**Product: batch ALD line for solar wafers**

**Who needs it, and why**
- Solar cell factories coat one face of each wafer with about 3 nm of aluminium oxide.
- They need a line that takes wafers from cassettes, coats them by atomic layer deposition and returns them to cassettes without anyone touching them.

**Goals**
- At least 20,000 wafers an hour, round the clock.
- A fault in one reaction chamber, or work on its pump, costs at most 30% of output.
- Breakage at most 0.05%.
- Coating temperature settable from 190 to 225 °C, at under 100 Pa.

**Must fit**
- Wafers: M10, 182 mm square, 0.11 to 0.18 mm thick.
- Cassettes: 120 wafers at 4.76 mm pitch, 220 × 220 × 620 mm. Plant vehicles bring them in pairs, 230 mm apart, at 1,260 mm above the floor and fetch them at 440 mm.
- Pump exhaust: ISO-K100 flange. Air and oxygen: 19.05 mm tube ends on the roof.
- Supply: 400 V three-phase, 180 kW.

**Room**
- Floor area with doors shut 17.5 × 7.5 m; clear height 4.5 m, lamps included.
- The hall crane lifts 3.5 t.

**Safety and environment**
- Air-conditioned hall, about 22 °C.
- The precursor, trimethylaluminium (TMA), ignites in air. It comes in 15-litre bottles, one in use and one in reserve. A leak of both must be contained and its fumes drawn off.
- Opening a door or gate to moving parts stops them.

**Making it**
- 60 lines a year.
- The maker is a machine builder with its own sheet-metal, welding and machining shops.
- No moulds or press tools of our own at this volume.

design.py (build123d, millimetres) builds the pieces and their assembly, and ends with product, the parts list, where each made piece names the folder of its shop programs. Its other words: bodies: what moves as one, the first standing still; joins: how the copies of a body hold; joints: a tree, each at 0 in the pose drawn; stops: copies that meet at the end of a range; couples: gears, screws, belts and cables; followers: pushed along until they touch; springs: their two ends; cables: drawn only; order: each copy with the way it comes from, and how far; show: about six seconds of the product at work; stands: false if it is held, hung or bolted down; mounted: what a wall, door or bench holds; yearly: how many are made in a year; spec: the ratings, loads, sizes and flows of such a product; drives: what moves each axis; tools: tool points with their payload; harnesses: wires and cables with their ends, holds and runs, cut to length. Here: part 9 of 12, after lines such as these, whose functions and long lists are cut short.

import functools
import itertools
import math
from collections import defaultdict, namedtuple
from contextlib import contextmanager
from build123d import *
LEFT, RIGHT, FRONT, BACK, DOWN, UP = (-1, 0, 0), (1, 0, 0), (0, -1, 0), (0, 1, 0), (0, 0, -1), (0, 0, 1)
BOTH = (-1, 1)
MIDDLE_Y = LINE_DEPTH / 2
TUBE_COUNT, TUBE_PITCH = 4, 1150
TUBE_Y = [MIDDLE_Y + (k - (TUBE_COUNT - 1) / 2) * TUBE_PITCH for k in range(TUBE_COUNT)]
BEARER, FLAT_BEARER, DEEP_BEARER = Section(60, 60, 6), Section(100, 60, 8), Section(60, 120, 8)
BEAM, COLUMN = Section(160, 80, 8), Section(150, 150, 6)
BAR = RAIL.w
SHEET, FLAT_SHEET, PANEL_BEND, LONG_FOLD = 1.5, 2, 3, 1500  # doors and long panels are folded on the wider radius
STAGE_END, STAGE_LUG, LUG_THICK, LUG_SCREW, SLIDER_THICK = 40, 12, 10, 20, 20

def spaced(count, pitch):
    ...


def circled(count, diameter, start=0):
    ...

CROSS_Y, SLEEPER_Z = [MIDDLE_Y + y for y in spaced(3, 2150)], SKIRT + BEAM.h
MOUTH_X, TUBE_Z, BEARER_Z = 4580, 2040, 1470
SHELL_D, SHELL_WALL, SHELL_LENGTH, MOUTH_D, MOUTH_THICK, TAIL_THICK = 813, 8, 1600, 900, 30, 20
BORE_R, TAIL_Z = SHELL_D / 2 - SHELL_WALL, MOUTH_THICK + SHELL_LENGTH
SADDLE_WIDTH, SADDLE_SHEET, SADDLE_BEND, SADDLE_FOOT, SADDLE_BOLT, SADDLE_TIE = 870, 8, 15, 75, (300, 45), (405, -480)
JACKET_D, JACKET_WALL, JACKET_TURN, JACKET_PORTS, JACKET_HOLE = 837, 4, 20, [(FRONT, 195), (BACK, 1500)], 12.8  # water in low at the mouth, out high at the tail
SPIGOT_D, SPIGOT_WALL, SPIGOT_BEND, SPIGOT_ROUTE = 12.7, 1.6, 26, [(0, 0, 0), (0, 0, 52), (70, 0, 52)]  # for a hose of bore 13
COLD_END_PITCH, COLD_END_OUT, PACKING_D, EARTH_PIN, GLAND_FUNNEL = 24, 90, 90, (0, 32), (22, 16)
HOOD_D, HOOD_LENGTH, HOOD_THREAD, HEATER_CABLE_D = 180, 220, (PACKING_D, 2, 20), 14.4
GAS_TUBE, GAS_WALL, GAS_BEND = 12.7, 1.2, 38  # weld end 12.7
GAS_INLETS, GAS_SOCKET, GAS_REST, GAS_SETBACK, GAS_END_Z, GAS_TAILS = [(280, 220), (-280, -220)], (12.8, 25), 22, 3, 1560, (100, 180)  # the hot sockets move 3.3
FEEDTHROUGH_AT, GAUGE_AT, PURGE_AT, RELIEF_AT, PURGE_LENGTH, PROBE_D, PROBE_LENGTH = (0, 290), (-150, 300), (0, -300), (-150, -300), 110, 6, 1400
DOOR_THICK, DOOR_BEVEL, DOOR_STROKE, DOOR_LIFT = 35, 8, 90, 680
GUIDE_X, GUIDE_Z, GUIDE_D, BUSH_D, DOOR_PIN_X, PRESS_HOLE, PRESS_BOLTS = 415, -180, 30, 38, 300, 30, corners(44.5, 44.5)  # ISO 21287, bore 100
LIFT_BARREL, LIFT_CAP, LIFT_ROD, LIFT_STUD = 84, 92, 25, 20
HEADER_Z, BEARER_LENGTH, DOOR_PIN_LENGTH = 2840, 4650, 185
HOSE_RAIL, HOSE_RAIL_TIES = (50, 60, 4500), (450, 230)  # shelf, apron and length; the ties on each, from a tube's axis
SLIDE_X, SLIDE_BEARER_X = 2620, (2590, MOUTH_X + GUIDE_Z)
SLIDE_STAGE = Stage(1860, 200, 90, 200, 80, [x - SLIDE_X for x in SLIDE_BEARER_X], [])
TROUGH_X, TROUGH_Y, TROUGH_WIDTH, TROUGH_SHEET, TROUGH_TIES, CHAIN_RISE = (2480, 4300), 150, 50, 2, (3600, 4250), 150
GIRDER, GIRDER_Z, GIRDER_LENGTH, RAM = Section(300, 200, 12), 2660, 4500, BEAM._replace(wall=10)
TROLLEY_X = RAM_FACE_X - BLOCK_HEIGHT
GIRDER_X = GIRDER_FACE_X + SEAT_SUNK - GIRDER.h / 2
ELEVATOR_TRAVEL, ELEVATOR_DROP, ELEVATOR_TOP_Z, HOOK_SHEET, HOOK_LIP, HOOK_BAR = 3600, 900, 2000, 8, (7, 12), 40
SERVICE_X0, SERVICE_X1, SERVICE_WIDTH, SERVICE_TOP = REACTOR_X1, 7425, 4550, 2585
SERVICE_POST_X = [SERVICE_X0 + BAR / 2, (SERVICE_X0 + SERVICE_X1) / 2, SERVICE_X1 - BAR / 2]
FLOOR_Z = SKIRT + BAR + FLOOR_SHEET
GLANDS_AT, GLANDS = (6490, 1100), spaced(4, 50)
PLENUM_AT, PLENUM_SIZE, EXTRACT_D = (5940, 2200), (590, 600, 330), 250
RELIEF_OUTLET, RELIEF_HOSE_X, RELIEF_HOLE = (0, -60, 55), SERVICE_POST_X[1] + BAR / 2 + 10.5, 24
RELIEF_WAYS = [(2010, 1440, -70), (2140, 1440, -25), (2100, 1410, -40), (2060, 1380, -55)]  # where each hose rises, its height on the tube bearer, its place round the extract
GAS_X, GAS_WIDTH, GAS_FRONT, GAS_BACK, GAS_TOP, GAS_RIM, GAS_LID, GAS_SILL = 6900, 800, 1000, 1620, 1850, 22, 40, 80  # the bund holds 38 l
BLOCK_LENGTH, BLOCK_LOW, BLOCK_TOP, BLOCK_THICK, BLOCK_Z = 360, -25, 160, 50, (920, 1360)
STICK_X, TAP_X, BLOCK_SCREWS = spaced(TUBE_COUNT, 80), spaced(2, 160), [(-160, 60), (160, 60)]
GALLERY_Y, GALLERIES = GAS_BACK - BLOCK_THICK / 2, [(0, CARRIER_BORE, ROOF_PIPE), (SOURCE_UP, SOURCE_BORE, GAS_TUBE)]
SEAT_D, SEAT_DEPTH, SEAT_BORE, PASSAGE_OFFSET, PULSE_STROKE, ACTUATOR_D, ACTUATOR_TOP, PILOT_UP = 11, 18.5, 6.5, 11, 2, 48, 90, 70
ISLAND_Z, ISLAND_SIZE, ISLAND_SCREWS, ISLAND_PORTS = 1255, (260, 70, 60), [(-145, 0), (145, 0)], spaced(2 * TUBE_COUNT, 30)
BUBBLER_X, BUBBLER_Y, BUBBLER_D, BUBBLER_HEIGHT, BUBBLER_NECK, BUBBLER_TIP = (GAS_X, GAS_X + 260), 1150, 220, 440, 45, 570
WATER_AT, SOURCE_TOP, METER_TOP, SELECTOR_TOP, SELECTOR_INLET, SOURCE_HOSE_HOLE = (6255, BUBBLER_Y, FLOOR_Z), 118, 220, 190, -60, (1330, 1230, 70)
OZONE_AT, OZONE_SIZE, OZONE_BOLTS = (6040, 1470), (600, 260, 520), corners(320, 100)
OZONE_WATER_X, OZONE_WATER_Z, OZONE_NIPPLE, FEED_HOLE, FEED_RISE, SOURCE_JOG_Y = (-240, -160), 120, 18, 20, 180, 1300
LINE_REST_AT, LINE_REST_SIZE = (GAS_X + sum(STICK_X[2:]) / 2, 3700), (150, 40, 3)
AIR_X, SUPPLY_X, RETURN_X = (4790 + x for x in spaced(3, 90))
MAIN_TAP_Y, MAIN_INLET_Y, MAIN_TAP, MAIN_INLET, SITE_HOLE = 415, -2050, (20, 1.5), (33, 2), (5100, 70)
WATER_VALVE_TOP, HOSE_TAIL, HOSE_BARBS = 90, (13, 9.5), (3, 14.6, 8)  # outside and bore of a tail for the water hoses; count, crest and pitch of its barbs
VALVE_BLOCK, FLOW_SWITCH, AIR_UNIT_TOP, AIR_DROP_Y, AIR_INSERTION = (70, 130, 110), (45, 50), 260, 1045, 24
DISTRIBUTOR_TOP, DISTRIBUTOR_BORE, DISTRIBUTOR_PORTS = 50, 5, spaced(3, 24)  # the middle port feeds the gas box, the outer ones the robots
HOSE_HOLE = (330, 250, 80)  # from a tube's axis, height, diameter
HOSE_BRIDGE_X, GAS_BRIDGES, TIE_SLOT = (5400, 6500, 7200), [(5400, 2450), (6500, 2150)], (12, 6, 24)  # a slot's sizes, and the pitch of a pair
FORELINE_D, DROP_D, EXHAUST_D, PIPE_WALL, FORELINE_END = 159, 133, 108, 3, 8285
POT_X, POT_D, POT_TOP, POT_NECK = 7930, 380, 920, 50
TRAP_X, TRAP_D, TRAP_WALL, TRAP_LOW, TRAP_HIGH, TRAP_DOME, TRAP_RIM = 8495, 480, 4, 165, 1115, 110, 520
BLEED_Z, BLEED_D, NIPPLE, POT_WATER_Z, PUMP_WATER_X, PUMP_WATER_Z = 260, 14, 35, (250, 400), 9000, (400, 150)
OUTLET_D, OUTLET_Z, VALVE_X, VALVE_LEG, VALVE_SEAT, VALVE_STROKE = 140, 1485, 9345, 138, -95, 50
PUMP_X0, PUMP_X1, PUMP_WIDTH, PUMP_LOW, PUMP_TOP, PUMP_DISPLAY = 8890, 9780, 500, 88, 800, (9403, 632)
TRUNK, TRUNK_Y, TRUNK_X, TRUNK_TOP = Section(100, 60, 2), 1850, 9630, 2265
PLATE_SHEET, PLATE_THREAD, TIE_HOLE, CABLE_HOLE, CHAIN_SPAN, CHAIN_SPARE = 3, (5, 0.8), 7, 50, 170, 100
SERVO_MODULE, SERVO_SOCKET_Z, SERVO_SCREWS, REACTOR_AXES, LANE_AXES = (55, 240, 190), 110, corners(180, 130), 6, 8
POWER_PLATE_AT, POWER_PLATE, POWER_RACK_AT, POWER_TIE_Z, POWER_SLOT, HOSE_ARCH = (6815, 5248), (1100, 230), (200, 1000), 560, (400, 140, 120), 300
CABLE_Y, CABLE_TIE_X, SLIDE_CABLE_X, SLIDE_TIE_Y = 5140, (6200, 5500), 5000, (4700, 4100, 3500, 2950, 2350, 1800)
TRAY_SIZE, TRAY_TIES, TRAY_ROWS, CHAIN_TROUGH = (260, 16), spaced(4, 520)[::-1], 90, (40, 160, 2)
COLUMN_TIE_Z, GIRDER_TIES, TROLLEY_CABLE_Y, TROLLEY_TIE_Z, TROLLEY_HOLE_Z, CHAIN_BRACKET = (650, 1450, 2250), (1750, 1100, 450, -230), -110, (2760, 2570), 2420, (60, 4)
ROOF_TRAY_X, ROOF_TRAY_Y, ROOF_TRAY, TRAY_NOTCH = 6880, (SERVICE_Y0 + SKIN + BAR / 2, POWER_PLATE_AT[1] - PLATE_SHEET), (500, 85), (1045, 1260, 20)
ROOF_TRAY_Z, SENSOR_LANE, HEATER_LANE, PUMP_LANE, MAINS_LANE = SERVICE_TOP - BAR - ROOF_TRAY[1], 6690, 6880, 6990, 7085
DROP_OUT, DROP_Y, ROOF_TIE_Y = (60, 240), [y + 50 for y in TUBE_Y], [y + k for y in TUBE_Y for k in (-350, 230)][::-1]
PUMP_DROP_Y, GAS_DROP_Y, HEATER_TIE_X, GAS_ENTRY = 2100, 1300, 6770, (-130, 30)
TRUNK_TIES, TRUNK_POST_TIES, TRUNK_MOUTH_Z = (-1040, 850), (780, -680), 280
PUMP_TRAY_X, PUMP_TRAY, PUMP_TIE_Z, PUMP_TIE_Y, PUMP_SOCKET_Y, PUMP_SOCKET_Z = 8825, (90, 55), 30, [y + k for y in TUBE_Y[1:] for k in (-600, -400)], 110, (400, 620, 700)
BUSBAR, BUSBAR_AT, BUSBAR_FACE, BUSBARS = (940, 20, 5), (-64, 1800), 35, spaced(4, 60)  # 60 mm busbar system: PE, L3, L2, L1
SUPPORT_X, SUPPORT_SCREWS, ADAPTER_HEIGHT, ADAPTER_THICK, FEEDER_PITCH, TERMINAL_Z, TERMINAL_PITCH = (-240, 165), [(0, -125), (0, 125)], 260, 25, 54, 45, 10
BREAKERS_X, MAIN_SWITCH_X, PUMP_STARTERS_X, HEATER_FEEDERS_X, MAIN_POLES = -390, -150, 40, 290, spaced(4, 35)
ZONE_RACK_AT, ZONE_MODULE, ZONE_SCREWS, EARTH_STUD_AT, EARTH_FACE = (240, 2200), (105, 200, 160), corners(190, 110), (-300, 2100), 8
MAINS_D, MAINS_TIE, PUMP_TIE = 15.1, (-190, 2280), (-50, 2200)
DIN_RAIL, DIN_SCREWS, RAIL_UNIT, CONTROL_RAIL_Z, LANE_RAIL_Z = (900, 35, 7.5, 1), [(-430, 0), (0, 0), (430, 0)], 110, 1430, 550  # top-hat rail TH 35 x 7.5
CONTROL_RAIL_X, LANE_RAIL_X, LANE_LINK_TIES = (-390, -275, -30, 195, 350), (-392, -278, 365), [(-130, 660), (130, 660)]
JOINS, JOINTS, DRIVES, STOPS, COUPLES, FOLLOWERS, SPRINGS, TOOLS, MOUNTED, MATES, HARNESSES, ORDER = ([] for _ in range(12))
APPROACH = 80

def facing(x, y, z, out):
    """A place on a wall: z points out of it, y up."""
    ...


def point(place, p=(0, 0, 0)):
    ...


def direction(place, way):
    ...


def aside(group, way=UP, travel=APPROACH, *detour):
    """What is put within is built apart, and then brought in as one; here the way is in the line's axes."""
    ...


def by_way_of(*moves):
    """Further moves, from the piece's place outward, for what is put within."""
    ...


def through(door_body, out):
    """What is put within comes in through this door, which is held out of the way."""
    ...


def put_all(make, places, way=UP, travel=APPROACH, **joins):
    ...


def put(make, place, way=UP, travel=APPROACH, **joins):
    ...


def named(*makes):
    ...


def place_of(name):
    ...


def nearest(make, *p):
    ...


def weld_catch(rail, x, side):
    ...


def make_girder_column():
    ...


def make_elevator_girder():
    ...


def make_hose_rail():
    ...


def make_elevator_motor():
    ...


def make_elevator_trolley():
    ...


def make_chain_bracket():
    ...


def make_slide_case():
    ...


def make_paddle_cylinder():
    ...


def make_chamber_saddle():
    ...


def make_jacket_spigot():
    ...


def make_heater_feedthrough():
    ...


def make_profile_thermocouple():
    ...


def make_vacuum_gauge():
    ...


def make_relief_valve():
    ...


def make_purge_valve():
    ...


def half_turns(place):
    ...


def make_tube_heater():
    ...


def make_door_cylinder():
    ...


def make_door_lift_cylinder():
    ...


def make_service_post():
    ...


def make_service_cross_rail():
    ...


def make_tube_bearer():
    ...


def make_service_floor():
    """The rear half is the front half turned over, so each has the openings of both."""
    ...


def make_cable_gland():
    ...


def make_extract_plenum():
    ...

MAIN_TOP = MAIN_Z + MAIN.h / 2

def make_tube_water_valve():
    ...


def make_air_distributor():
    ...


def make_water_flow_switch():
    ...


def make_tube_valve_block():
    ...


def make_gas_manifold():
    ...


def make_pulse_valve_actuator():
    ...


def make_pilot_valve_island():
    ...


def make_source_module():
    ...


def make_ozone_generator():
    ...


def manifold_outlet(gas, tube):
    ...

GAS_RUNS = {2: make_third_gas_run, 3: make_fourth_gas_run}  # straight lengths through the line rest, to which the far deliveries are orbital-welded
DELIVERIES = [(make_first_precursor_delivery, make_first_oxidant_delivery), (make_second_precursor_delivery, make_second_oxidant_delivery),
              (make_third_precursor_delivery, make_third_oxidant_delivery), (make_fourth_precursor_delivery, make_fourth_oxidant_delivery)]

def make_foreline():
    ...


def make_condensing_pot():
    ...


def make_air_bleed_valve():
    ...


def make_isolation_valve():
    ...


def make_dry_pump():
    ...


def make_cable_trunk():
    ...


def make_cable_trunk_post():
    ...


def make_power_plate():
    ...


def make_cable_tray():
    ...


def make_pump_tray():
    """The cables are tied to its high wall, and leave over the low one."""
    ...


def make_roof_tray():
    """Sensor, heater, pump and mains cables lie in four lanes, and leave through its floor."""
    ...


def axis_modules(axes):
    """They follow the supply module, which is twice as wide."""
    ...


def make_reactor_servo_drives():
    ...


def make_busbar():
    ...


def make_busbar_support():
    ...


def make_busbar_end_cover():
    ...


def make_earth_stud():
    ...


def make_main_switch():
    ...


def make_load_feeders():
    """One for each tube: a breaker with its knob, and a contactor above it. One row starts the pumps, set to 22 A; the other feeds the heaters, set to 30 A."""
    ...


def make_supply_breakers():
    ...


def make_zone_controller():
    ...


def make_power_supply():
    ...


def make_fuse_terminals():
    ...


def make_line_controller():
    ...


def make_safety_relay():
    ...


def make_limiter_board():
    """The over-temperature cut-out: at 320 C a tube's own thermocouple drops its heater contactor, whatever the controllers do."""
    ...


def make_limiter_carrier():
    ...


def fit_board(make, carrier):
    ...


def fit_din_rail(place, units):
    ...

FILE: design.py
def fit_power_plate(rear_door, sill):
    """It slides in over the sill, which then gets the door's catch."""
    place = facing(*POWER_PLATE_AT, 0, BACK)
    system = place * Pos(0, BUSBAR_AT[1])
    with through(rear_door.body, BACK), aside("power panel", BACK, APPROACH, (0, 400, 0)):
        board = put(make_power_plate, place, weld=[named(make)[-1] for make in (make_service_floor, make_service_post, make_roof_tray)])
        put(make_earth_stud, place * Pos(EARTH_STUD_AT), weld=board)
        put(make_reactor_servo_drives, place * Pos(POWER_RACK_AT))
        put(make_zone_controller, place * Pos(ZONE_RACK_AT))
        with aside("busbar system", BACK):
            supports = put_all(make_busbar_support, [system * Pos(x, 0) for x in SUPPORT_X])
            bars = put_all(make_busbar, [system * Pos(BUSBAR_AT[0], y, BUSBAR_FACE) for y in BUSBARS], RIGHT, BUSBAR[0], clamp=supports)
            for middle in half_turns(system * Pos(BUSBAR_AT[0], 0, BUSBAR_FACE)):
                put(make_busbar_end_cover, middle * Pos(BUSBAR[0] / 2, 0), RIGHT, press=bars)
        for make, x in ((make_supply_breakers, BREAKERS_X), (make_main_switch, MAIN_SWITCH_X), (make_load_feeders, PUMP_STARTERS_X), (make_load_feeders, HEATER_FEEDERS_X)):
            put(make, system * Pos(x, 0, BUSBAR_FACE), snap=bars)
        units = (make_power_supply, make_fuse_terminals, make_line_controller, make_safety_relay, make_limiter_carrier)
        fit_board(make_limiter_board, fit_din_rail(place * Pos(0, CONTROL_RAIL_Z), zip(units, CONTROL_RAIL_X))[-1])
    with through(rear_door.body, BACK), by_way_of((0, 400, 0)):
        weld_catch(sill, SERVICE_POST_X[2] - 3 * BAR, 1)


# ======== Hoses and cables. A core is a net, a colour and its amps; a lead of no kind is a set of single wires.

Lead = namedtuple("Lead", "kind d cores", defaults=[()])
Port = namedtuple("Port", "on at out by row pitch pins ref after", defaults=["fitting", None, None, (), None, None])
Tie = namedtuple("Tie", "tie at along after", defaults=[None])
Strap = namedtuple("Strap", "on at along by after", defaults=["tape", None])
COLOURS = "brown white blue black grey pink violet orange red green".split()


def cores(amps, *nets):
    return [(net, colour, amps) for net, colour in zip(nets, COLOURS)]


def phases(amps, size=""):
    return [("L1", size + "brown", amps), ("L2", size + "black", amps), ("L3", size + "grey", amps), ("PE", size + "green-yellow", 0)]


def thermocouples(*junctions):
    return [(f"{junction} K{pole}", colour, 0) for junction in junctions for pole, colour in (("+", "green"), ("-", "white"))]


WATER_HOSE, AIR_MAIN, AIR_HOSE, PILOT_HOSE = Lead("EPDM water hose", 20), Lead("PU air hose", 10), Lead("PU air hose", 8), Lead("PU air hose", 4)
NITROGEN_HOSE, RELIEF_HOSE = Lead("braided PTFE nitrogen hose", 10), Lead("convoluted PTFE vent hose", 20)
HEATING_CABLE = Lead("4x0.75 silicone heating cable", 6, [("heat+", "brown", 3.2), ("Pt100 a", "white", 0), ("heat-", "blue", 3.2), ("Pt100 b", "black", 0)])  # 48 V, 25 W a metre
CRADLE_CABLE = Lead("5x0.5 cable", 6.2, [("Peltier+", "brown", 2.1), ("Pt100", "white", 0), ("Peltier-", "blue", 2.1), ("level", "black", 0.02), ("return", "grey", 0.02)])
SERVO_CABLE = Lead("8x0.75 screened robot cable", 9, [("U", "black", 3.5), ("V", "brown", 3.5), ("W", "grey", 3.5), ("PE", "green-yellow", 0),
                                                       ("brake+", "red", 0.7), ("brake-", "blue", 0.7), ("encoder+", "white", 0.2), ("encoder-", "violet", 0.2)])
DRUM_CABLE = Lead("5x0.5 robot cable", 6.2, [("+24V", "brown", 2), ("direction", "white", 0.01), ("0V", "blue", 2), ("fault", "black", 0.01), ("speed", "grey", 0.01)])
MAINS = Lead(None, MAINS_D, phases(217, "95 mm2 silicone "))
EARTH_WIRE = Lead(None, 11.6, phases(0, "50 mm2 ")[3:])
HEATER_LINK, SUPPLY_LINK = Lead(None, 6, phases(26, "10 mm2 ")), Lead(None, 3.5, phases(7, "2.5 mm2 "))
DC_MAIN = Lead(None, 4.9, [("+24V", "6 mm2 red", 20), ("0V", "6 mm2 blue", 20)])
HEATER_CABLE = Lead("7x4 silicone cable", HEATER_CABLE_D, [*((f"zone {zone} {end}", "black", 15) for zone in (1, 2, 3) for end in ("out", "back")), phases(0)[3]])
PUMP_CABLE, FEED_CABLE = Lead("4x6 cable", 13.4, phases(21)), Lead("4x2.5 robot cable", 9.5, phases(11))
DC_CABLE = Lead("2x1.5 robot cable", 6.6, [("+24V", "brown", 3), ("0V", "blue", 3)])
GROUP_CABLE = DC_CABLE._replace(cores=[(net, colour, 4) for net, colour, _ in DC_CABLE.cores])
BUS_CABLE = Lead("5x0.34 screened twisted pair cable", 6, [("screen", "grey", 0), ("+24V", "red", 1.5), ("0V", "black", 1.5), ("CAN H", "white", 0.05), ("CAN L", "blue", 0.05)])
COMB_BUS = Lead("5x0.75 robot cable", 6.8, [(net, colour, 1.9 if amps > 1 else amps) for net, colour, amps in BUS_CABLE.cores])
SENSOR_CABLE = Lead("4x0.34 robot cable", 4.7, cores(0.5, "+24V", "signal 2", "0V", "signal 1"))
CONTROL_CABLE = Lead("8x0.25 cable", 6, cores(0.3, "+24V", "signal 1", "0V", *(f"signal {k}" for k in range(2, 7))))
FAN_CABLE = Lead("4x1.5 cable", 8, [("+24V", "brown", 6.3), ("speed", "white", 0.01), ("0V", "blue", 6.3), ("fault", "black", 0.01)])
ZONE_CABLE, LIMIT_CABLE = Lead("6x0.25 screened thermocouple cable", 6, thermocouples("zone 1", "zone 2", "zone 3")), Lead("2x0.25 screened thermocouple cable", 4.4, thermocouples("limit"))
ETHERNET = Lead("Cat6", 5.5)
LANE_CABLE, ROBOT_FEED = Lead("4x4 robot cable", 11.4, phases(15)), FEED_CABLE._replace(cores=phases(7.5))
MOTOR_CABLE, ENCODER_CABLE, MOTOR_LEAD = Lead("screened robot motor cable, six axes", 20), Lead("screened robot encoder cable", 10), Lead("screened robot motor lead", 10)  # they come with the robot
TOOL_HOSE, TOOL_BUS = Lead("PU air hose", 6), BUS_CABLE._replace(kind="5x0.34 robot cable", d=5.2, cores=[(net, colour, min(amps, 0.4)) for net, colour, amps in BUS_CABLE.cores])
MOTOR_PLUG, DRIVE_PLUG, M12, M8, CARD_PLUG, POWER_PLUG, RJ45, D_SUB, FERRULE = "M17", "pluggable 5.08", "M12", "M8 4", "pluggable 3.81", "M23 6", "RJ45", "D-sub 9", "ferrule"
PUMP_PLUG = "M40 6"
PLUG_LENGTH = defaultdict(int, {PUMP_PLUG: 90, MOTOR_PLUG: 52, DRIVE_PLUG: 10, M12: 40, M8: 30, CARD_PLUG: 10, POWER_PLUG: 64, RJ45: 22, D_SUB: 34})
INLINE_ENDS = "strip", "splice"
IN_CHAIN, WRAPPED, SLEEVED, SLACK = {"chain": True}, {"cover": "spiral"}, {"cover": "sleeve"}, 1.015


def cable(lead, circuit):
    return lead._replace(cores=[(net if net in ("0V", "PE") else f"{circuit} {net}", *rest) for net, *rest in lead.cores])


# The boards' connectors: place and cable. The gas box's four switches lie in one chain, with the service doors' guard lock in series with the first.
Header = namedtuple("Header", "x y lead")
GAS_BUS, GUARD_CHAIN, TUBES = cable(BUS_CABLE, "gas bus"), ["guard +24V", "door shut", "no flame", "draught good", "nitrogen good"], range(1, TUBE_COUNT + 1)
SOURCE_BUS = GAS_BUS._replace(cores=[("dosing allowed", colour, 0.7) if net.endswith("+24V") else (net, colour, amps) for net, colour, amps in GAS_BUS.cores])
PULSES = [f"{gas} {number}" for gas in ("precursor", "oxidant") for number in TUBES]
LIMITER_HEADERS = [Header(-70, 44, cable(Lead("2x0.75 cable", 5.4, cores(1, "+24V", "0V")), "heat")),
                   Header(60, 44, Lead("5x0.5 cable", 6.2, cores(0.3, *(f"contactor {number}" for number in TUBES), "0V"))),
                   *(Header(x, -44, cable(LIMIT_CABLE, f"tube {number}")) for number, x in zip(TUBES, spaced(TUBE_COUNT, 32)))]
DOSING_HEADERS = [Header(-108, 44, cable(Lead("2x0.75 cable", 5.4, cores(1.5, "+24V", "0V")), "dosing")), Header(-104, -44, GAS_BUS),
                  Header(28, 44, Lead("10x0.25 cable", 7, cores(0.01, *(f"{pulse} command" for pulse in PULSES), "dosing allowed", "0V"))),
                  Header(84, 44, Lead("9x0.25 cable", 6.8, cores(0.4, *(f"{pulse} pilot" for pulse in PULSES), "dosing allowed"))),
                  *(Header(x - 50, 44, Lead("4x0.34 cable", 4.7, cores(0.2, GUARD_CHAIN[0], before, "0V", after_)))
                    for x, before, after_ in zip(spaced(4, 22), GUARD_CHAIN, GUARD_CHAIN[1:])),
                  *(Header(x + 13, -44, GAS_BUS) for x in spaced(len(PULSES), 26)), Header(-104, -18, SOURCE_BUS)]


def harness(name, *lines, **when):
    """Each line is a hose or cable and its way: a port, then holds and leading points, and a port. Holds point onward, and lines share the runs between them.
    A run is as long as its way, with some slack, unless a number gives its length."""
    labels, runs, ends, cables, wires = {}, {}, {}, [], []
    for lead, start, *way in lines:
        last, heading, points, length, more = start, Vector(start.out), [], None, {}
        labels.setdefault(start, f"p{len(labels)}")
        for item in way:
            if isinstance(item, dict):
                more = item
            elif isinstance(item, int):
                length = item
            elif not isinstance(item, (Port, Tie, Strap)):
                points.append(item)
            else:
                labels.setdefault(item, f"p{len(labels)}")
                turns_back = more is IN_CHAIN or isinstance(item, Port) and item.by not in INLINE_ENDS
                onward = Vector(item[2]) * (-1 if turns_back else 1)
                length = length or way_length(last, heading, points, item, onward, 6 * lead.d)
                runs.setdefault((last, item), {"via": [labels[last], length, *points, labels[item]], **(SLEEVED if not lead.kind and lead.cores[1:] else more)})
                last, heading, points, length, more = item, onward, [], None, {}
        a, b = labels[start], labels[last]
        ends |= {a: end_of(start, lead), b: end_of(last, lead)}
        pinned = [[net, str(pin), str(pin), colour, amps] for pin, (net, colour, amps) in enumerate(lead.cores, 1)]
        if lead.kind:
            cables.append({"kind": lead.kind, "d": lead.d, "from": a, "to": b, **({"cores": pinned} if pinned else {})})
        else:
            stripped = {net: pin for other in cables if other["to"] == a for net, pin, *_ in other["cores"]}
            wires += [[net, f"{a}.{stripped.get(net, pin)}", f"{b}.{pin}", colour, amps] for net, pin, _, colour, amps in pinned]
    holds = {label: given(spot) for spot, label in labels.items() if label not in ends}
    HARNESSES.append({"name": name, **when, "runs": list(runs.values()), "cables": cables, **({"wires": wires} if wires else {}), "ends": ends, "holds": holds})


def given(spot):
    return {word: value for word, value in spot._asdict().items() if value}


def end_of(port, lead):
    """A plug has as many pins as its cable has cores, and bears its socket's label."""
    if port.by in INLINE_ENDS:
        return {"by": port.by, "at": port.at, "along": port.out}
    end = given(port) | ({"keyed": "label"} if PLUG_LENGTH[port.by] else {})
    if port.pins:
        return end | {"pins": {str(pin): p for pin, p in enumerate(port.pins, 1)}}
    if port.ref:
        return {"board": port.on, **{word: end[word] for word in ("ref", "out", "after", "keyed") if word in end}}
    return end | ({"by": f"{port.by} {len(lead.cores) or 8}"} if port.by in (MOTOR_PLUG, DRIVE_PLUG, M12, CARD_PLUG) else {})


def mate_inline_plugs():
    """Plugs that lie on no piece meet in pairs."""
    loose = {f"{loom['name']}.{label}": end for loom in HARNESSES for label, end in loom["ends"].items() if "keyed" in end and not {"on", "board"} & set(end)}
    for (_, end), (name, other) in itertools.permutations(loose.items(), 2):
        if end["at"] == other["at"]:
            end["mates"] = name


def links(name, *lines):
    """Cables that each go their own way."""
    for number, line in enumerate(lines, 1):
        harness(f"{name} {number}", line)


def early(spot):
    """An end or tie that is fitted together with its piece."""
    return spot._replace(after=spot[0])


def way_length(start, heading, points, end, onward, straight):
    a, b = (Vector(spot.at) + Vector(spot.out) * PLUG_LENGTH[spot.by] if isinstance(spot, Port) else Vector(spot.at) for spot in (start, end))
    if not points and isinstance(start, Tie) and isinstance(end, Tie) and max(way.get_angle(b - a) for way in (heading, onward)) < 2:
        return math.ceil((b - a).length) + 1
    straight = min(straight, (b - a).length / 3)
    path = [a, a + heading * straight, *map(Vector, points), b - onward * straight, b]
    return 5 * math.ceil(SLACK * sum((q - p).length for p, q in zip(path, path[1:])) / 5)


def port_on(name, p, out, by="fitting"):
    """Like tie_on and near, it takes the piece's own axes. Terminals stand in a row along x."""
    row = tuple(direction(place_of(name), BACK if out[0] or by == D_SUB else RIGHT)) if by in (DRIVE_PLUG, CARD_PLUG, FERRULE, D_SUB) else None
    return Port(name, near(name, *p), tuple(direction(place_of(name), out)), by, row, TERMINAL_PITCH * (by == FERRULE))


def headers(make, table):
    """The cable and the port of each connector of a board."""
    return [(lead, early(port_on(only(make), (x, y, 11), UP, CARD_PLUG))._replace(ref=f"J{k}")) for k, (x, y, lead) in enumerate(table, 1)]


def only(make):
    return named(make)[0]


def stuck_on(name, p, out, along, *leads):
    """An adhesive tie mount on the back of a panel, in the line's axes."""
    return Strap(name, tuple(Vector(p) + Vector(out) * stand_off(*leads)), along, "glue")


def tie_on(name, p, out, along, *leads):
    return Tie(name, near(name, *(Vector(p) + Vector(out) * stand_off(*leads))), tuple(direction(place_of(name), along)))


def near(name, *p):
    return tuple(point(place_of(name), p))


def loop_length(stroke, span=CHAIN_SPAN):
    """Of a U whose fixed end lies at the middle of the stroke."""
    return 10 * round((stroke / 2 + math.pi * span / 2 + CHAIN_SPARE) / 10)


def chain(stroke):
    return loop_length(stroke), IN_CHAIN


def stand_off(*leads):
    """From a face to the middle of the bundle that is tied to it."""
    return round((0.6 if len(leads) > 1 else 0.5) * math.hypot(*(lead.d for lead in leads)) + 0.3, 1)


def floor_tie(x, y, *leads, along=RIGHT):
    floor = named(make_service_floor)[y > MIDDLE_Y]
    return Tie(floor, (x, y, FLOOR_Z + stand_off(*leads)), along)


def lay_cooling(k, y):
    """Water runs from the header through a stop valve, the tube's jacket, the pot and the pump to the flow switch; the isolation valve's air goes along."""
    pot, pump, valve, block_, switch = (named(make)[k] for make in (make_condensing_pot, make_dry_pump, make_isolation_valve, make_tube_valve_block, make_water_flow_switch))
    lane = y + HOSE_HOLE[0]
    jacket_in, jacket_out = (early(port_on(spigot, SPIGOT_ROUTE[-1], RIGHT)) for spigot in named(make_jacket_spigot)[2 * k:2 * k + 2])
    feed = early(port_on(named(make_tube_water_valve)[k], (0, 0, WATER_VALVE_TOP), UP))
    saddle = early(tie_on(named(make_chamber_saddle)[2 * k + 1], (*SADDLE_TIE, SADDLE_SHEET), UP, FRONT, WATER_HOSE))
    flank = [(jacket_out.at[0], y + u, TUBE_Z + v) for u, v in circled(10, JACKET_D + 5 * WATER_HOSE.d)[1::-1]]
    first, far, last = (floor_tie(x, lane, AIR_HOSE, *[WATER_HOSE] * count) for x, count in zip(HOSE_BRIDGE_X, (1, 2, 2)))
    pot_in, pot_out = (Port(pot, (POT_X + i * NIPPLE, y + POT_D / 2 + NIPPLE, z), (i, 0, 0)) for i, z in zip(BOTH, POT_WATER_Z))
    pump_in, pump_out = (Port(pump, (PUMP_WATER_X - NIPPLE, y + PUMP_WIDTH / 2 + NIPPLE, z), LEFT) for z in PUMP_WATER_Z)
    drain = Port(switch, (RETURN_X + FLOW_SWITCH[0], y + MAIN_TAP_Y, MAIN_TOP + FLOW_SWITCH[1]), RIGHT)
    air, pilot = Port(block_, (AIR_X + VALVE_BLOCK[0] / 2, y + MAIN_TAP_Y - 45, MAIN_TOP + 33), RIGHT), Port(valve, (VALVE_X + 40, y + 45, OUTLET_Z + 105), BACK)
    hole, strap = (SERVICE_X1, lane, HOSE_HOLE[1]), Strap(pump, (VALVE_X, y + FORELINE_D / 2 + stand_off(AIR_HOSE), 1150), UP)
    low, high = (Strap(pump, (x, y + PUMP_WIDTH / 2 + stand_off(AIR_HOSE), z), way) for x, z, way in ((PUMP_X0 + 50, sum(PUMP_WATER_Z) / 2, RIGHT), (VALVE_X, PUMP_TOP - 50, UP)))
    harness(f"Tube {k + 1} water feed", (WATER_HOSE, feed, 1380, (SUPPLY_X, y - MAIN_TAP_Y, BEARER_Z), jacket_in))
    harness(f"Pump {k + 1} water feed", (WATER_HOSE, pot_out, 1035, (TRAP_X, *pump_in.at[1:]), pump_in))
    harness(f"Pump line {k + 1}",
            (WATER_HOSE, jacket_out, 1040, *flank, saddle, 1640, (saddle.at[0] + 30, lane + 40, BEARER_Z / 3), far, 725, last, 740, hole, pot_in),
            (WATER_HOSE, early(drain), 525, first, 1135, far, last, 1775, hole, pump_out),
            (AIR_HOSE, early(air), 700, first, far, last, 1755, hole, low, high, strap, 535, (VALVE_X + 20, y + 160, OUTLET_Z), pilot))


def valve_socket(k, y, out, by=M12):
    return early(port_on(named(make_tube_valve_block)[k], (out[0] * VALVE_BLOCK[0] / 2, y, 33), out, by))


def lay_door_air(k, y):
    """Two hoses and the reed switches' cable each for the paddle's, the door's and the door lift's cylinder; a 3/2 valve releases the two rod locks."""
    block_, case, paddle, press, lift = (named(make)[k] for make in (make_tube_valve_block, make_slide_case, make_paddle_cylinder, make_door_cylinder, make_door_lift_cylinder))
    rail, x, top = named(make_hose_rail)[0], MOUTH_X + GUIDE_Z, HEADER_Z + FLAT_BEARER.h
    (shelf, apron, _), edge = HOSE_RAIL, x - FLAT_BEARER.w / 2
    two, four, six = (stand_off(*[AIR_HOSE, AIR_HOSE, SENSOR_CABLE] * count, *[PILOT_HOSE] * locks) for count, locks in ((1, 1), (2, 1), (3, 2)))
    valves = [Port(block_, (AIR_X + dx, y + MAIN_TAP_Y + dy, MAIN_TOP + VALVE_BLOCK[2]), UP) for dy in spaced(4, 30) for dx in spaced(2, 30)]
    root = Tie(named(make_chamber_saddle)[2 * k], (SERVICE_POST_X[0] + SADDLE_BOLT[1] + SADDLE_SHEET + six, y + SADDLE_TIE[0], TUBE_Z + SADDLE_TIE[1]), UP)
    anchor, entry = (Tie(case, (u, y + TROUGH_Y, BEARER_Z + TROUGH_SHEET + two), LEFT) for u in TROUGH_TIES)
    to_paddle = [690, (root.at[0] - six, y + 450, root.at[2] + 70), (SERVICE_X0, y + 420, BEARER_Z + 110), entry, 670, anchor,
             1230, IN_CHAIN, Tie(paddle, (SLIDE_X + 30, y + TROUGH_Y, BEARER_Z + CHAIN_RISE + two), LEFT)]
    overhead = [1595, WRAPPED, (SERVICE_POST_X[0] + BAR / 2, y + 440, TUBE_Z + 150), (MOUTH_X, y + 465, SERVICE_TOP - 130), (x + 110, y + 470, top - 20),
                Tie(rail, (edge - shelf / 2, y + HOSE_RAIL_TIES[0], top + FLAT_SHEET + four), LEFT)]
    hanging = [320, (edge - shelf, y + 330, top + 70), Tie(rail, (edge - shelf - two, y + HOSE_RAIL_TIES[1], top - apron / 2), DOWN), 970]
    ways = [*([*to_paddle, length, Port(paddle, (SLIDE_X + 65, y + 65, BEARER_Z + z), BACK)] for z, length in ((260, 200), (320, 260))),
            *([*overhead, *hanging, early(Port(press, (x - u, y + 62, TUBE_Z), BACK))] for u in (75, 110)),
            *([*overhead, (edge - shelf, y + 250, top + 30 + z / 2), Port(lift, (x, y + LIFT_CAP / 2, top + z), BACK)] for z in (80, DOOR_LIFT + 110))]
    locks = [[*to_paddle, Port(paddle, (SLIDE_X, y + 65, BEARER_Z + 320), BACK)], [*overhead, (edge - shelf, y + 250, top + 45), Port(lift, (x, y + LIFT_CAP / 2, top + 30), BACK)]]
    switches = {"paddle": [*to_paddle, Port(paddle, (SLIDE_X - 60, y + 65, BEARER_Z + 290), BACK, M8)],
                "door": [*overhead, *hanging, early(Port(press, (x - 92, y + 62, TUBE_Z + 25), BACK, "lead"))],
                "door lift": [*overhead, (edge - shelf, y + 250, top + 90), Port(lift, (x, y + LIFT_BARREL / 2, top + 130), BACK, M8)]}
    harness(f"Tube {k + 1} air", *((AIR_HOSE, early(valve), 1200, root, *way) for valve, way in zip(valves[2:], ways)),
            *((PILOT_HOSE, early(valve), 1200, root, *way) for valve, way in zip(valves, locks)),
            *((cable(SENSOR_CABLE, f"{word} {k + 1}"), valve_socket(k, dy, LEFT, M8), (AIR_X - 100, y + MAIN_TAP_Y + dy, MAIN_TOP + 120), root, *way)
              for dy, (word, way) in zip(spaced(3, 18), switches.items())))


def lay_purge(k, y):
    """Nitrogen for the outer chamber, tied along the tube's oxidant delivery."""
    line, (x, _, z) = named(GAS_RUNS.get(k, DELIVERIES[k][1]))[-1], manifold_outlet(1, k)
    z += GAS_TUBE / 2 + stand_off(NITROGEN_HOSE)
    ties = [Tie(line, (x, v, z), BACK) for v in range(GAS_BACK + 450, round(y) - 200, 650)] or [Tie(line, (x - 150, y + GAS_INLETS[0][0], z), LEFT)]
    tap_ = Port(named(make_gas_manifold)[k % 2], (GAS_X + TAP_X[k // 2], GAS_BACK, BLOCK_Z[k % 2]), BACK)
    valve = Port(named(make_purge_valve)[k], (MOUTH_X + TAIL_Z + TAIL_THICK + PURGE_LENGTH, y, TUBE_Z + PURGE_AT[1]), RIGHT)
    lengths = [(770, 525), (505, 935), (820, 670, 670, 890), (505, 670, 670, 690, 670, 890)][k]
    way = list(itertools.chain(*zip(lengths, [*ties, early(valve)])))
    if ties[-1].at[1] > LINE_REST_AT[1]:  # over the line rest
        way.insert(way.index(next(tie for tie in ties if tie.at[1] > LINE_REST_AT[1])), (x, LINE_REST_AT[1], z + 95))
    harness(f"Tube {k + 1} purge", (NITROGEN_HOSE, early(tap_), *way))


def lay_relief(k, y):
    """Along the tube bearer, up between the first two tubes, and through roof and plenum into the throat of the extract, whose draught the gas box's switch watches."""
    (riser, z, angle), x, start = RELIEF_WAYS[k], RELIEF_HOSE_X, y + RELIEF_AT[0]
    bearer, head, sense = named(make_tube_bearer)[1], nearest(make_service_cross_rail, x, MIDDLE_Y, SERVICE_TOP), 1 if riser > start else -1
    straps = [Strap(bearer, (x, v, z), (0, sense, 0)) for v in holds_between(start + 220 * sense, riser - 140 * sense)]
    throat = near(only(make_extract_plenum), *circled(1, EXTRACT_D - 2 * RELIEF_HOSE.d, angle)[0], -10)
    harness(f"Tube {k + 1} relief", (RELIEF_HOSE, early(port_on(named(make_relief_valve)[k], RELIEF_OUTLET, FRONT)), *straps, (x, riser - 30 * sense, z + 30), (x, riser, z + 150),
                                     early(Strap(head, (x, riser, SERVICE_TOP - BAR / 2), UP)), Port(None, throat, DOWN, "open")))


def holds_between(first, last, pitch=600):
    """Evenly spaced holds, both ends among them."""
    count = math.ceil(abs(last - first) / pitch)
    return [first + (last - first) * k / max(count, 1) for k in range(count + 1)]

def lay_gas_box():
    island, generator, manifolds = named(make_pilot_valve_island)[0], named(make_ozone_generator)[0], named(make_gas_manifold)
    for n, (actuator, port) in enumerate(zip(named(make_pulse_valve_actuator), (0, 2, 5, 7, 1, 3, 4, 6))):
        gas, x = n // TUBE_COUNT, GAS_X + ISLAND_PORTS[port]
        pilot = Port(actuator, (GAS_X + STICK_X[n % TUBE_COUNT], GALLERY_Y - ACTUATOR_D / 2, BLOCK_Z[gas] + BLOCK_TOP + PILOT_UP), FRONT)
        harness(f"Pilot {n + 1}", (PILOT_HOSE, Port(island, (x, GAS_BACK - ISLAND_SIZE[2], ISLAND_Z), FRONT), (140, 445)[gas], pilot), after=island)
    inlets = [*(port_on(module, (-BUBBLER_NECK, 0, METER_TOP), UP) for module in named(make_source_module)), port_on(generator, (200, -100, OZONE_SIZE[2]), UP)]
    for n, inlet in enumerate(inlets):
        tap_ = Port(manifolds[n // 2], (GAS_X + TAP_X[n % 2], GAS_BACK - BLOCK_THICK, BLOCK_Z[n // 2]), FRONT)
        way = [(tap_.at[0], 1390, 1000), (inlet.at[0], 1310, 1200), (inlet.at[0], 1190, 1210)] if n < 2 else out_of_gas_box(26 * n - 65, 10)
        harness(f"Source {n + 1} nitrogen", (NITROGEN_HOSE, early(tap_), *way, early(inlet)))
    hoses = (AIR_MAIN, WATER_HOSE, WATER_HOSE)
    first, far = floor_tie(*GAS_BRIDGES[0], WATER_HOSE), floor_tie(*GAS_BRIDGES[1], AIR_MAIN)
    ways = [[far, 1485, Port(island, (GAS_X, GAS_BACK, ISLAND_Z), BACK)],
            *([early(port_on(generator, (x, OZONE_SIZE[1] / 2 + OZONE_NIPPLE, OZONE_WATER_Z), BACK))] for x in OZONE_WATER_X)]
    tails = [port_on(only(make_air_distributor), (0, 0, DISTRIBUTOR_TOP), UP), *(port_on(valve, (0, 0, WATER_VALVE_TOP), UP) for valve in named(make_tube_water_valve)[TUBE_COUNT:])]
    harness("Gas box supply", *((hose, early(tail), length, first, *way) for hose, tail, length, way in zip(hoses, tails, (1280, 1230, 1170), ways)))


def out_of_gas_box(dy, dz):
    """Through the hole in its left wall."""
    y, z, _ = SOURCE_HOSE_HOLE
    return [(GAS_X - GAS_WIDTH / 2 + dx, y + dy, z + dz) for dx in (60, -60)]


def lay_hoses():
    for k, y in enumerate(TUBE_Y):
        lay_cooling(k, y)
        lay_door_air(k, y)
        lay_purge(k, y)
        lay_relief(k, y)
    lay_gas_box()


def drive_sockets(rack_, axes):
    return [port_on(rack_, (x, -SERVO_MODULE[1] / 2, SERVO_SOCKET_Z), FRONT, DRIVE_PLUG) for x in axis_modules(axes)]


def stage_socket(case, stage, out):
    """On the servo motor at the end of a linear axis."""
    middle = Vector(stage.stroke + stage.slider / 2 + STAGE_END + 2 * stage.motor, 0, stage.height / 2)
    return port_on(case, middle + Vector(out) * stage.motor / 2, out, MOTOR_PLUG)


def elevator_ways():
    """Along the tray, up the rear column and through the chain on the girder; the lift's cable then passes through the trolley."""
    pair = [SERVO_CABLE] * 2
    channel, column, girder, bracket, trolley = (named(make)[-1] for make in (make_cable_tray, make_girder_column, make_elevator_girder, make_chain_bracket, make_elevator_trolley))
    (lift, travel), x, top, y = named(make_elevator_motor), GIRDER_X - COLUMN.w / 2 - stand_off(*pair), GIRDER_Z + GIRDER.w / 2, MIDDLE_Y + TROLLEY_CABLE_Y
    trunk = [(SUPPLY_X, CABLE_Y, FLOOR_Z + 18), *(tie_on(channel, (u, 0, 0), UP, LEFT, *pair) for u in TRAY_TIES[:2]), (x + 100, CABLE_Y, 240), (x - 20, CABLE_Y + 130, 360),
             *(Tie(column, (x, CROSS_Y[-1], z), UP) for z in COLUMN_TIE_Z), (x - 45, CROSS_Y[-1], GIRDER_Z - 150), (x - 45, CROSS_Y[-1] - 20, top), (x + 30, CROSS_Y[-1] - 130, top + 60),
             *(early(tie_on(girder, (v, GIRDER.w / 2, 0), BACK, LEFT, *pair)) for v in GIRDER_TIES),
             *chain(ELEVATOR_TRAVEL), tie_on(bracket, (0, 0, CHAIN_SPAN), UP, FRONT, *pair)]
    down = [early(Tie(trolley, (TROLLEY_X + stand_off(SERVO_CABLE), y, z), DOWN)) for z in TROLLEY_TIE_Z]
    return {"elevator travel": [*trunk, near(bracket, 90, 100, CHAIN_SPAN + 20), near(bracket, 320, 50, CHAIN_SPAN - 30), port_on(travel, (0, -50, -215), FRONT, MOTOR_PLUG)],
            "elevator lift": [*trunk, near(bracket, 60, 115, CHAIN_SPAN), (TROLLEY_X, y, top + 110), *down, (TROLLEY_X + 45, y, TROLLEY_HOLE_Z + 45), (TROLLEY_X - 10, y, TROLLEY_HOLE_Z),
                              (GIRDER_X - 20, y + 10, TROLLEY_HOLE_Z), early(port_on(lift, (-50, 0, -215), LEFT, MOTOR_PLUG))]}


def lay_reactor_motors():
    board, x, six = named(make_power_plate)[0], POWER_RACK_AT[0], [SERVO_CABLE] * REACTOR_AXES
    trunk = [tie_on(board, (x, POWER_TIE_Z, 0), UP, FRONT, *six), near(board, x, POWER_SLOT[0] + 30, 15), near(board, x + 20, POWER_SLOT[0] - 40, -60),
             *(floor_tie(u, CABLE_Y, *six, along=LEFT) for u in CABLE_TIE_X)]
    ties = [floor_tie(SLIDE_CABLE_X, v, *(SERVO_CABLE for y in TUBE_Y if y < v), along=FRONT) for v in SLIDE_TIE_Y]
    ways = {f"slide {k + 1}": [*(tie for tie in ties if tie.at[1] > y), stage_socket(case, SLIDE_STAGE, DOWN)] for k, (y, case) in enumerate(zip(TUBE_Y, named(make_slide_case)))}
    sockets = drive_sockets(named(make_reactor_servo_drives)[0], REACTOR_AXES)
    harness("Reactor motors", *((cable(SERVO_CABLE, axis), socket, *trunk, *way) for socket, (axis, way) in zip(sockets, (ways | elevator_ways()).items())))


def plate_ties(spots, along, *leads):
    return [early(tie_on(only(make_power_plate), (*p, 0), UP, along, *leads)) for p in spots]


def on_plate(x, z, out):
    return near(only(make_power_plate), x, z, out)


def terminal(unit, x, out, by=CARD_PLUG):
    """On the top (BACK) or the underside (FRONT) of a unit on a rail."""
    return early(port_on(unit, (x, out[1] * RAIL_UNIT / 2, 55), out, by))


def pump_starters():
    return named(make_load_feeders)[0]


def heater_contactors():
    return named(make_load_feeders)[1]


def feeder(row, x, out):
    return early(port_on(row, (x, out[1] * ADAPTER_HEIGHT / 2, TERMINAL_Z), out, FERRULE))


def zone_socket(k, x, z, out, by):
    return port_on(only(make_zone_controller), (spaced(TUBE_COUNT, ZONE_MODULE[0])[k] + x, out[1] * ZONE_MODULE[1] / 2, z), out, by)


def along_roof(lane, drops):
    """The ways through the plate's window and along a lane of the roof tray; drops: each cable, and the y at which it leaves."""
    ties = [early(Tie(only(make_roof_tray), (lane, v, ROOF_TRAY_Z + stand_off(*(lead for lead, y in drops if y < v))), FRONT)) for v in ROOF_TIE_Y]
    return [[(lane, POWER_PLATE_AT[1] + 45, ROOF_TRAY_Z + 5), *(tie for tie in ties if tie.at[1] > y)] for _, y in drops]


def lay_mains():
    """From the main switch to the glands on the roof, where the site's cable goes on."""
    four, (x, y), mouths = [MAINS] * len(MAINS.cores), GLANDS_AT, tuple(near(gland, 0, 0, -10) for gland in named(make_cable_gland))
    harness("Mains", (MAINS, feeder(only(make_main_switch), 0, BACK)._replace(row=RIGHT, pitch=MAIN_POLES[1] - MAIN_POLES[0]), *plate_ties([MAINS_TIE], BACK, *four),
                      *along_roof(MAINS_LANE, [(wire, GAS_DROP_Y) for wire in four])[0], (MAINS_LANE - 30, y + 130, ROOF_TRAY_Z + 20),
                      early(Tie(only(make_roof_tray), (HEATER_TIE_X, y, ROOF_TRAY_Z + stand_off(*four)), LEFT)), (ROOF_TRAY_X - ROOF_TRAY[0] / 2, y, ROOF_TRAY_Z + 42),
                      (x + 75, y, mouths[0][2] - 100), Port(None, mouths[2], DOWN, "open", RIGHT, pins=mouths)))
    stud_ = port_on(only(make_earth_stud), (0, 0, EARTH_FACE), FRONT, "ring M8")
    harness("Earth", (EARTH_WIRE, port_on(only(make_main_switch), (MAIN_POLES[0], 70, ADAPTER_THICK), UP, FERRULE),
                      on_plate(-240, BUSBAR_AT[1] + 130, 150), on_plate(-290, BUSBAR_AT[1] + 190, 70), stud_._replace(row=BACK)))


def lay_heaters():
    """Contactor, solid-state relays, and a cable to the studs of each tube's three zones."""
    links("Heater feed", *((cable(HEATER_LINK, f"tube {k + 1}"), feeder(heater_contactors(), x, BACK), zone_socket(k, 0, 90, FRONT, FERRULE))
                           for k, x in enumerate(spaced(TUBE_COUNT, FEEDER_PITCH))))
    lines, tip = [], MOUTH_X + TAIL_Z + TAIL_THICK + COLD_END_OUT
    for k, (y, way) in enumerate(zip(TUBE_Y, along_roof(HEATER_LANE, [(HEATER_CABLE, y) for y in DROP_Y]))):
        lead, strip = cable(HEATER_CABLE, f"tube {k + 1}"), Port(None, (tip + 110, y, TUBE_Z + FEEDTHROUGH_AT[1]), LEFT, "strip")
        lines.append((lead, zone_socket(k, 0, 80, BACK, FERRULE), *way, (HEATER_LANE, DROP_Y[k], ROOF_TRAY_Z - 15), (HEATER_LANE - 15, y - 70, ROOF_TRAY_Z - 25),
                      early(tie_on(only(make_roof_tray), (HEATER_TIE_X - ROOF_TRAY_X, y - 100, -FLAT_SHEET), DOWN, LEFT, lead)), (tip + 330, y - 55, strip.at[2] + 45), (tip + 200, y, strip.at[2]), strip))
        rings = [Port(named(make_tube_heater)[k], (tip, y + u, strip.at[2] + out[2] * COLD_END_PITCH / 2), out, "ring M4", RIGHT) for u in spaced(3, COLD_END_PITCH) for out in (UP, DOWN)]
        rings.append(port_on(named(make_heater_feedthrough)[k], (*EARTH_PIN, 60), BACK, "ring M4")._replace(row=RIGHT))
        lines += [(Lead(None, 4.7, [(net, "4 mm2 silicone " + colour, amps)]), strip, (tip + 45, ring.at[1], ring.at[2] + 35 * ring.out[2]), early(ring))
                  for (net, colour, amps), ring in zip(lead.cores, rings)]
    harness("Heaters", *lines)


def lay_pumps():
    """Power and control go through the trunk, down its post and along the floor; each pump serves its own valves."""
    trunk, post, pair = only(make_cable_trunk), only(make_cable_trunk_post), (PUMP_CABLE, CONTROL_CABLE)
    every, (way, *_) = pair * TUBE_COUNT, along_roof(PUMP_LANE, [(lead, PUMP_DROP_Y) for lead in pair * TUBE_COUNT])
    (entry, bend), (top, foot) = ([tie_on(duct, (x, 0, TRUNK.wall - TRUNK.h / 2), UP, along, *every) for x in ties]
                                  for duct, ties, along in ((trunk, TRUNK_TIES, RIGHT), (post, TRUNK_POST_TIES, LEFT)))
    ties = [early(tie_on(only(make_pump_tray), (FLAT_SHEET - PUMP_TRAY[0] / 2, v, PUMP_TIE_Z), RIGHT, BACK, *pair * sum(y > v for y in TUBE_Y))) for v in PUMP_TIE_Y]
    x, z = TRUNK_X - TRUNK.h / 2, TRUNK_TOP - TRUNK.h / 2
    way = [*plate_ties([PUMP_TIE], BACK, *every), *way, (PUMP_LANE, PUMP_DROP_Y - 20, ROOF_TRAY_Z - 15), (PUMP_LANE + 90, TRUNK_Y + 60, z + 50), (SERVICE_X1 - 120, TRUNK_Y, z),
           entry, bend, (x - 35, TRUNK_Y, z + 5), (x, TRUNK_Y, z - 35), top, foot, (x, TRUNK_Y, TRUNK_MOUTH_Z + 40), (x - 45, TRUNK_Y, TRUNK_MOUTH_Z - 10)]
    floor = [(x - 300, TRUNK_Y + 30, 70), (PUMP_X0 + 100, TRUNK_Y + 70, 50)]
    lines, local, face = [], [], PUMP_X0 - VALVE_X
    for k, (u, y, pump) in enumerate(zip(spaced(TUBE_COUNT, FEEDER_PITCH), TUBE_Y, named(make_dry_pump))):
        starts = feeder(pump_starters(), u, BACK), port_on(pump_starters(), (u, 87.5, 88), BACK, CARD_PLUG)
        for lead, start, height, by, aside_ in zip(pair, starts, PUMP_SOCKET_Z[:0:-1], (PUMP_PLUG, M12), (70, 50)):
            rising = [(PUMP_X0 - 140, y + PUMP_SOCKET_Y + aside_ + 50, 330), (PUMP_X0 - 100 - PLUG_LENGTH[by], y + PUMP_SOCKET_Y + aside_, height - 70)]
            low = [*floor, *(tie for tie in ties if tie.at[1] < y), (PUMP_TRAY_X - 15, y + 100, 170)] if k else [(PUMP_TRAY_X - 15, y + 330, 200)]
            lines.append((cable(lead, f"pump {k + 1}"), start, *way, *low, *rising, port_on(pump, (face - 45, PUMP_SOCKET_Y, height), LEFT, by)))
        valve, bleed = named(make_isolation_valve)[k], named(make_air_bleed_valve)[k]
        local += [(cable(SENSOR_CABLE, f"isolation valve {k + 1}"), port_on(pump, (60, 130, PUMP_TOP), UP, M12), near(pump, 80, 150, OUTLET_Z), port_on(valve, (45, 105, 90), RIGHT, M12)),
                  (cable(SENSOR_CABLE, f"bleed valve {k + 1}"), port_on(pump, (face, 215, BLEED_Z + 60), LEFT, M12), near(bleed, -90, 130, 48), port_on(bleed, (0, 62, 48), BACK, M8))]
    harness("Pumps", *lines)
    links("Pump valve", *local)


def tail_ways(k, y):
    """From the roof tray round the foreline to the thermocouples, the gauge and the purge valve."""
    probe, gauge, purge, line = (named(make)[k] for make in (make_profile_thermocouple, make_vacuum_gauge, make_purge_valve, make_foreline))
    x, flank = SENSOR_LANE - 200, y + FORELINE_D / 2 + stand_off(ZONE_CABLE, LIMIT_CABLE, SENSOR_CABLE)
    drop = (SENSOR_LANE, DROP_Y[k] + 30, ROOF_TRAY_Z - 15)
    down = [drop, early(Strap(line, (x, flank, TUBE_Z), DOWN))]
    return [[*down, port_on(probe, (0, 8, 80), UP, "M12 8")], [*down, port_on(probe, (0, -9, 80), UP, M8)],
            [drop, near(gauge, 20, 20, 330), port_on(gauge, (0, 0, 140), UP, M12)], [*down, near(purge, 110, 60, 120), port_on(purge, (22, 0, 80), RIGHT, M8)]]
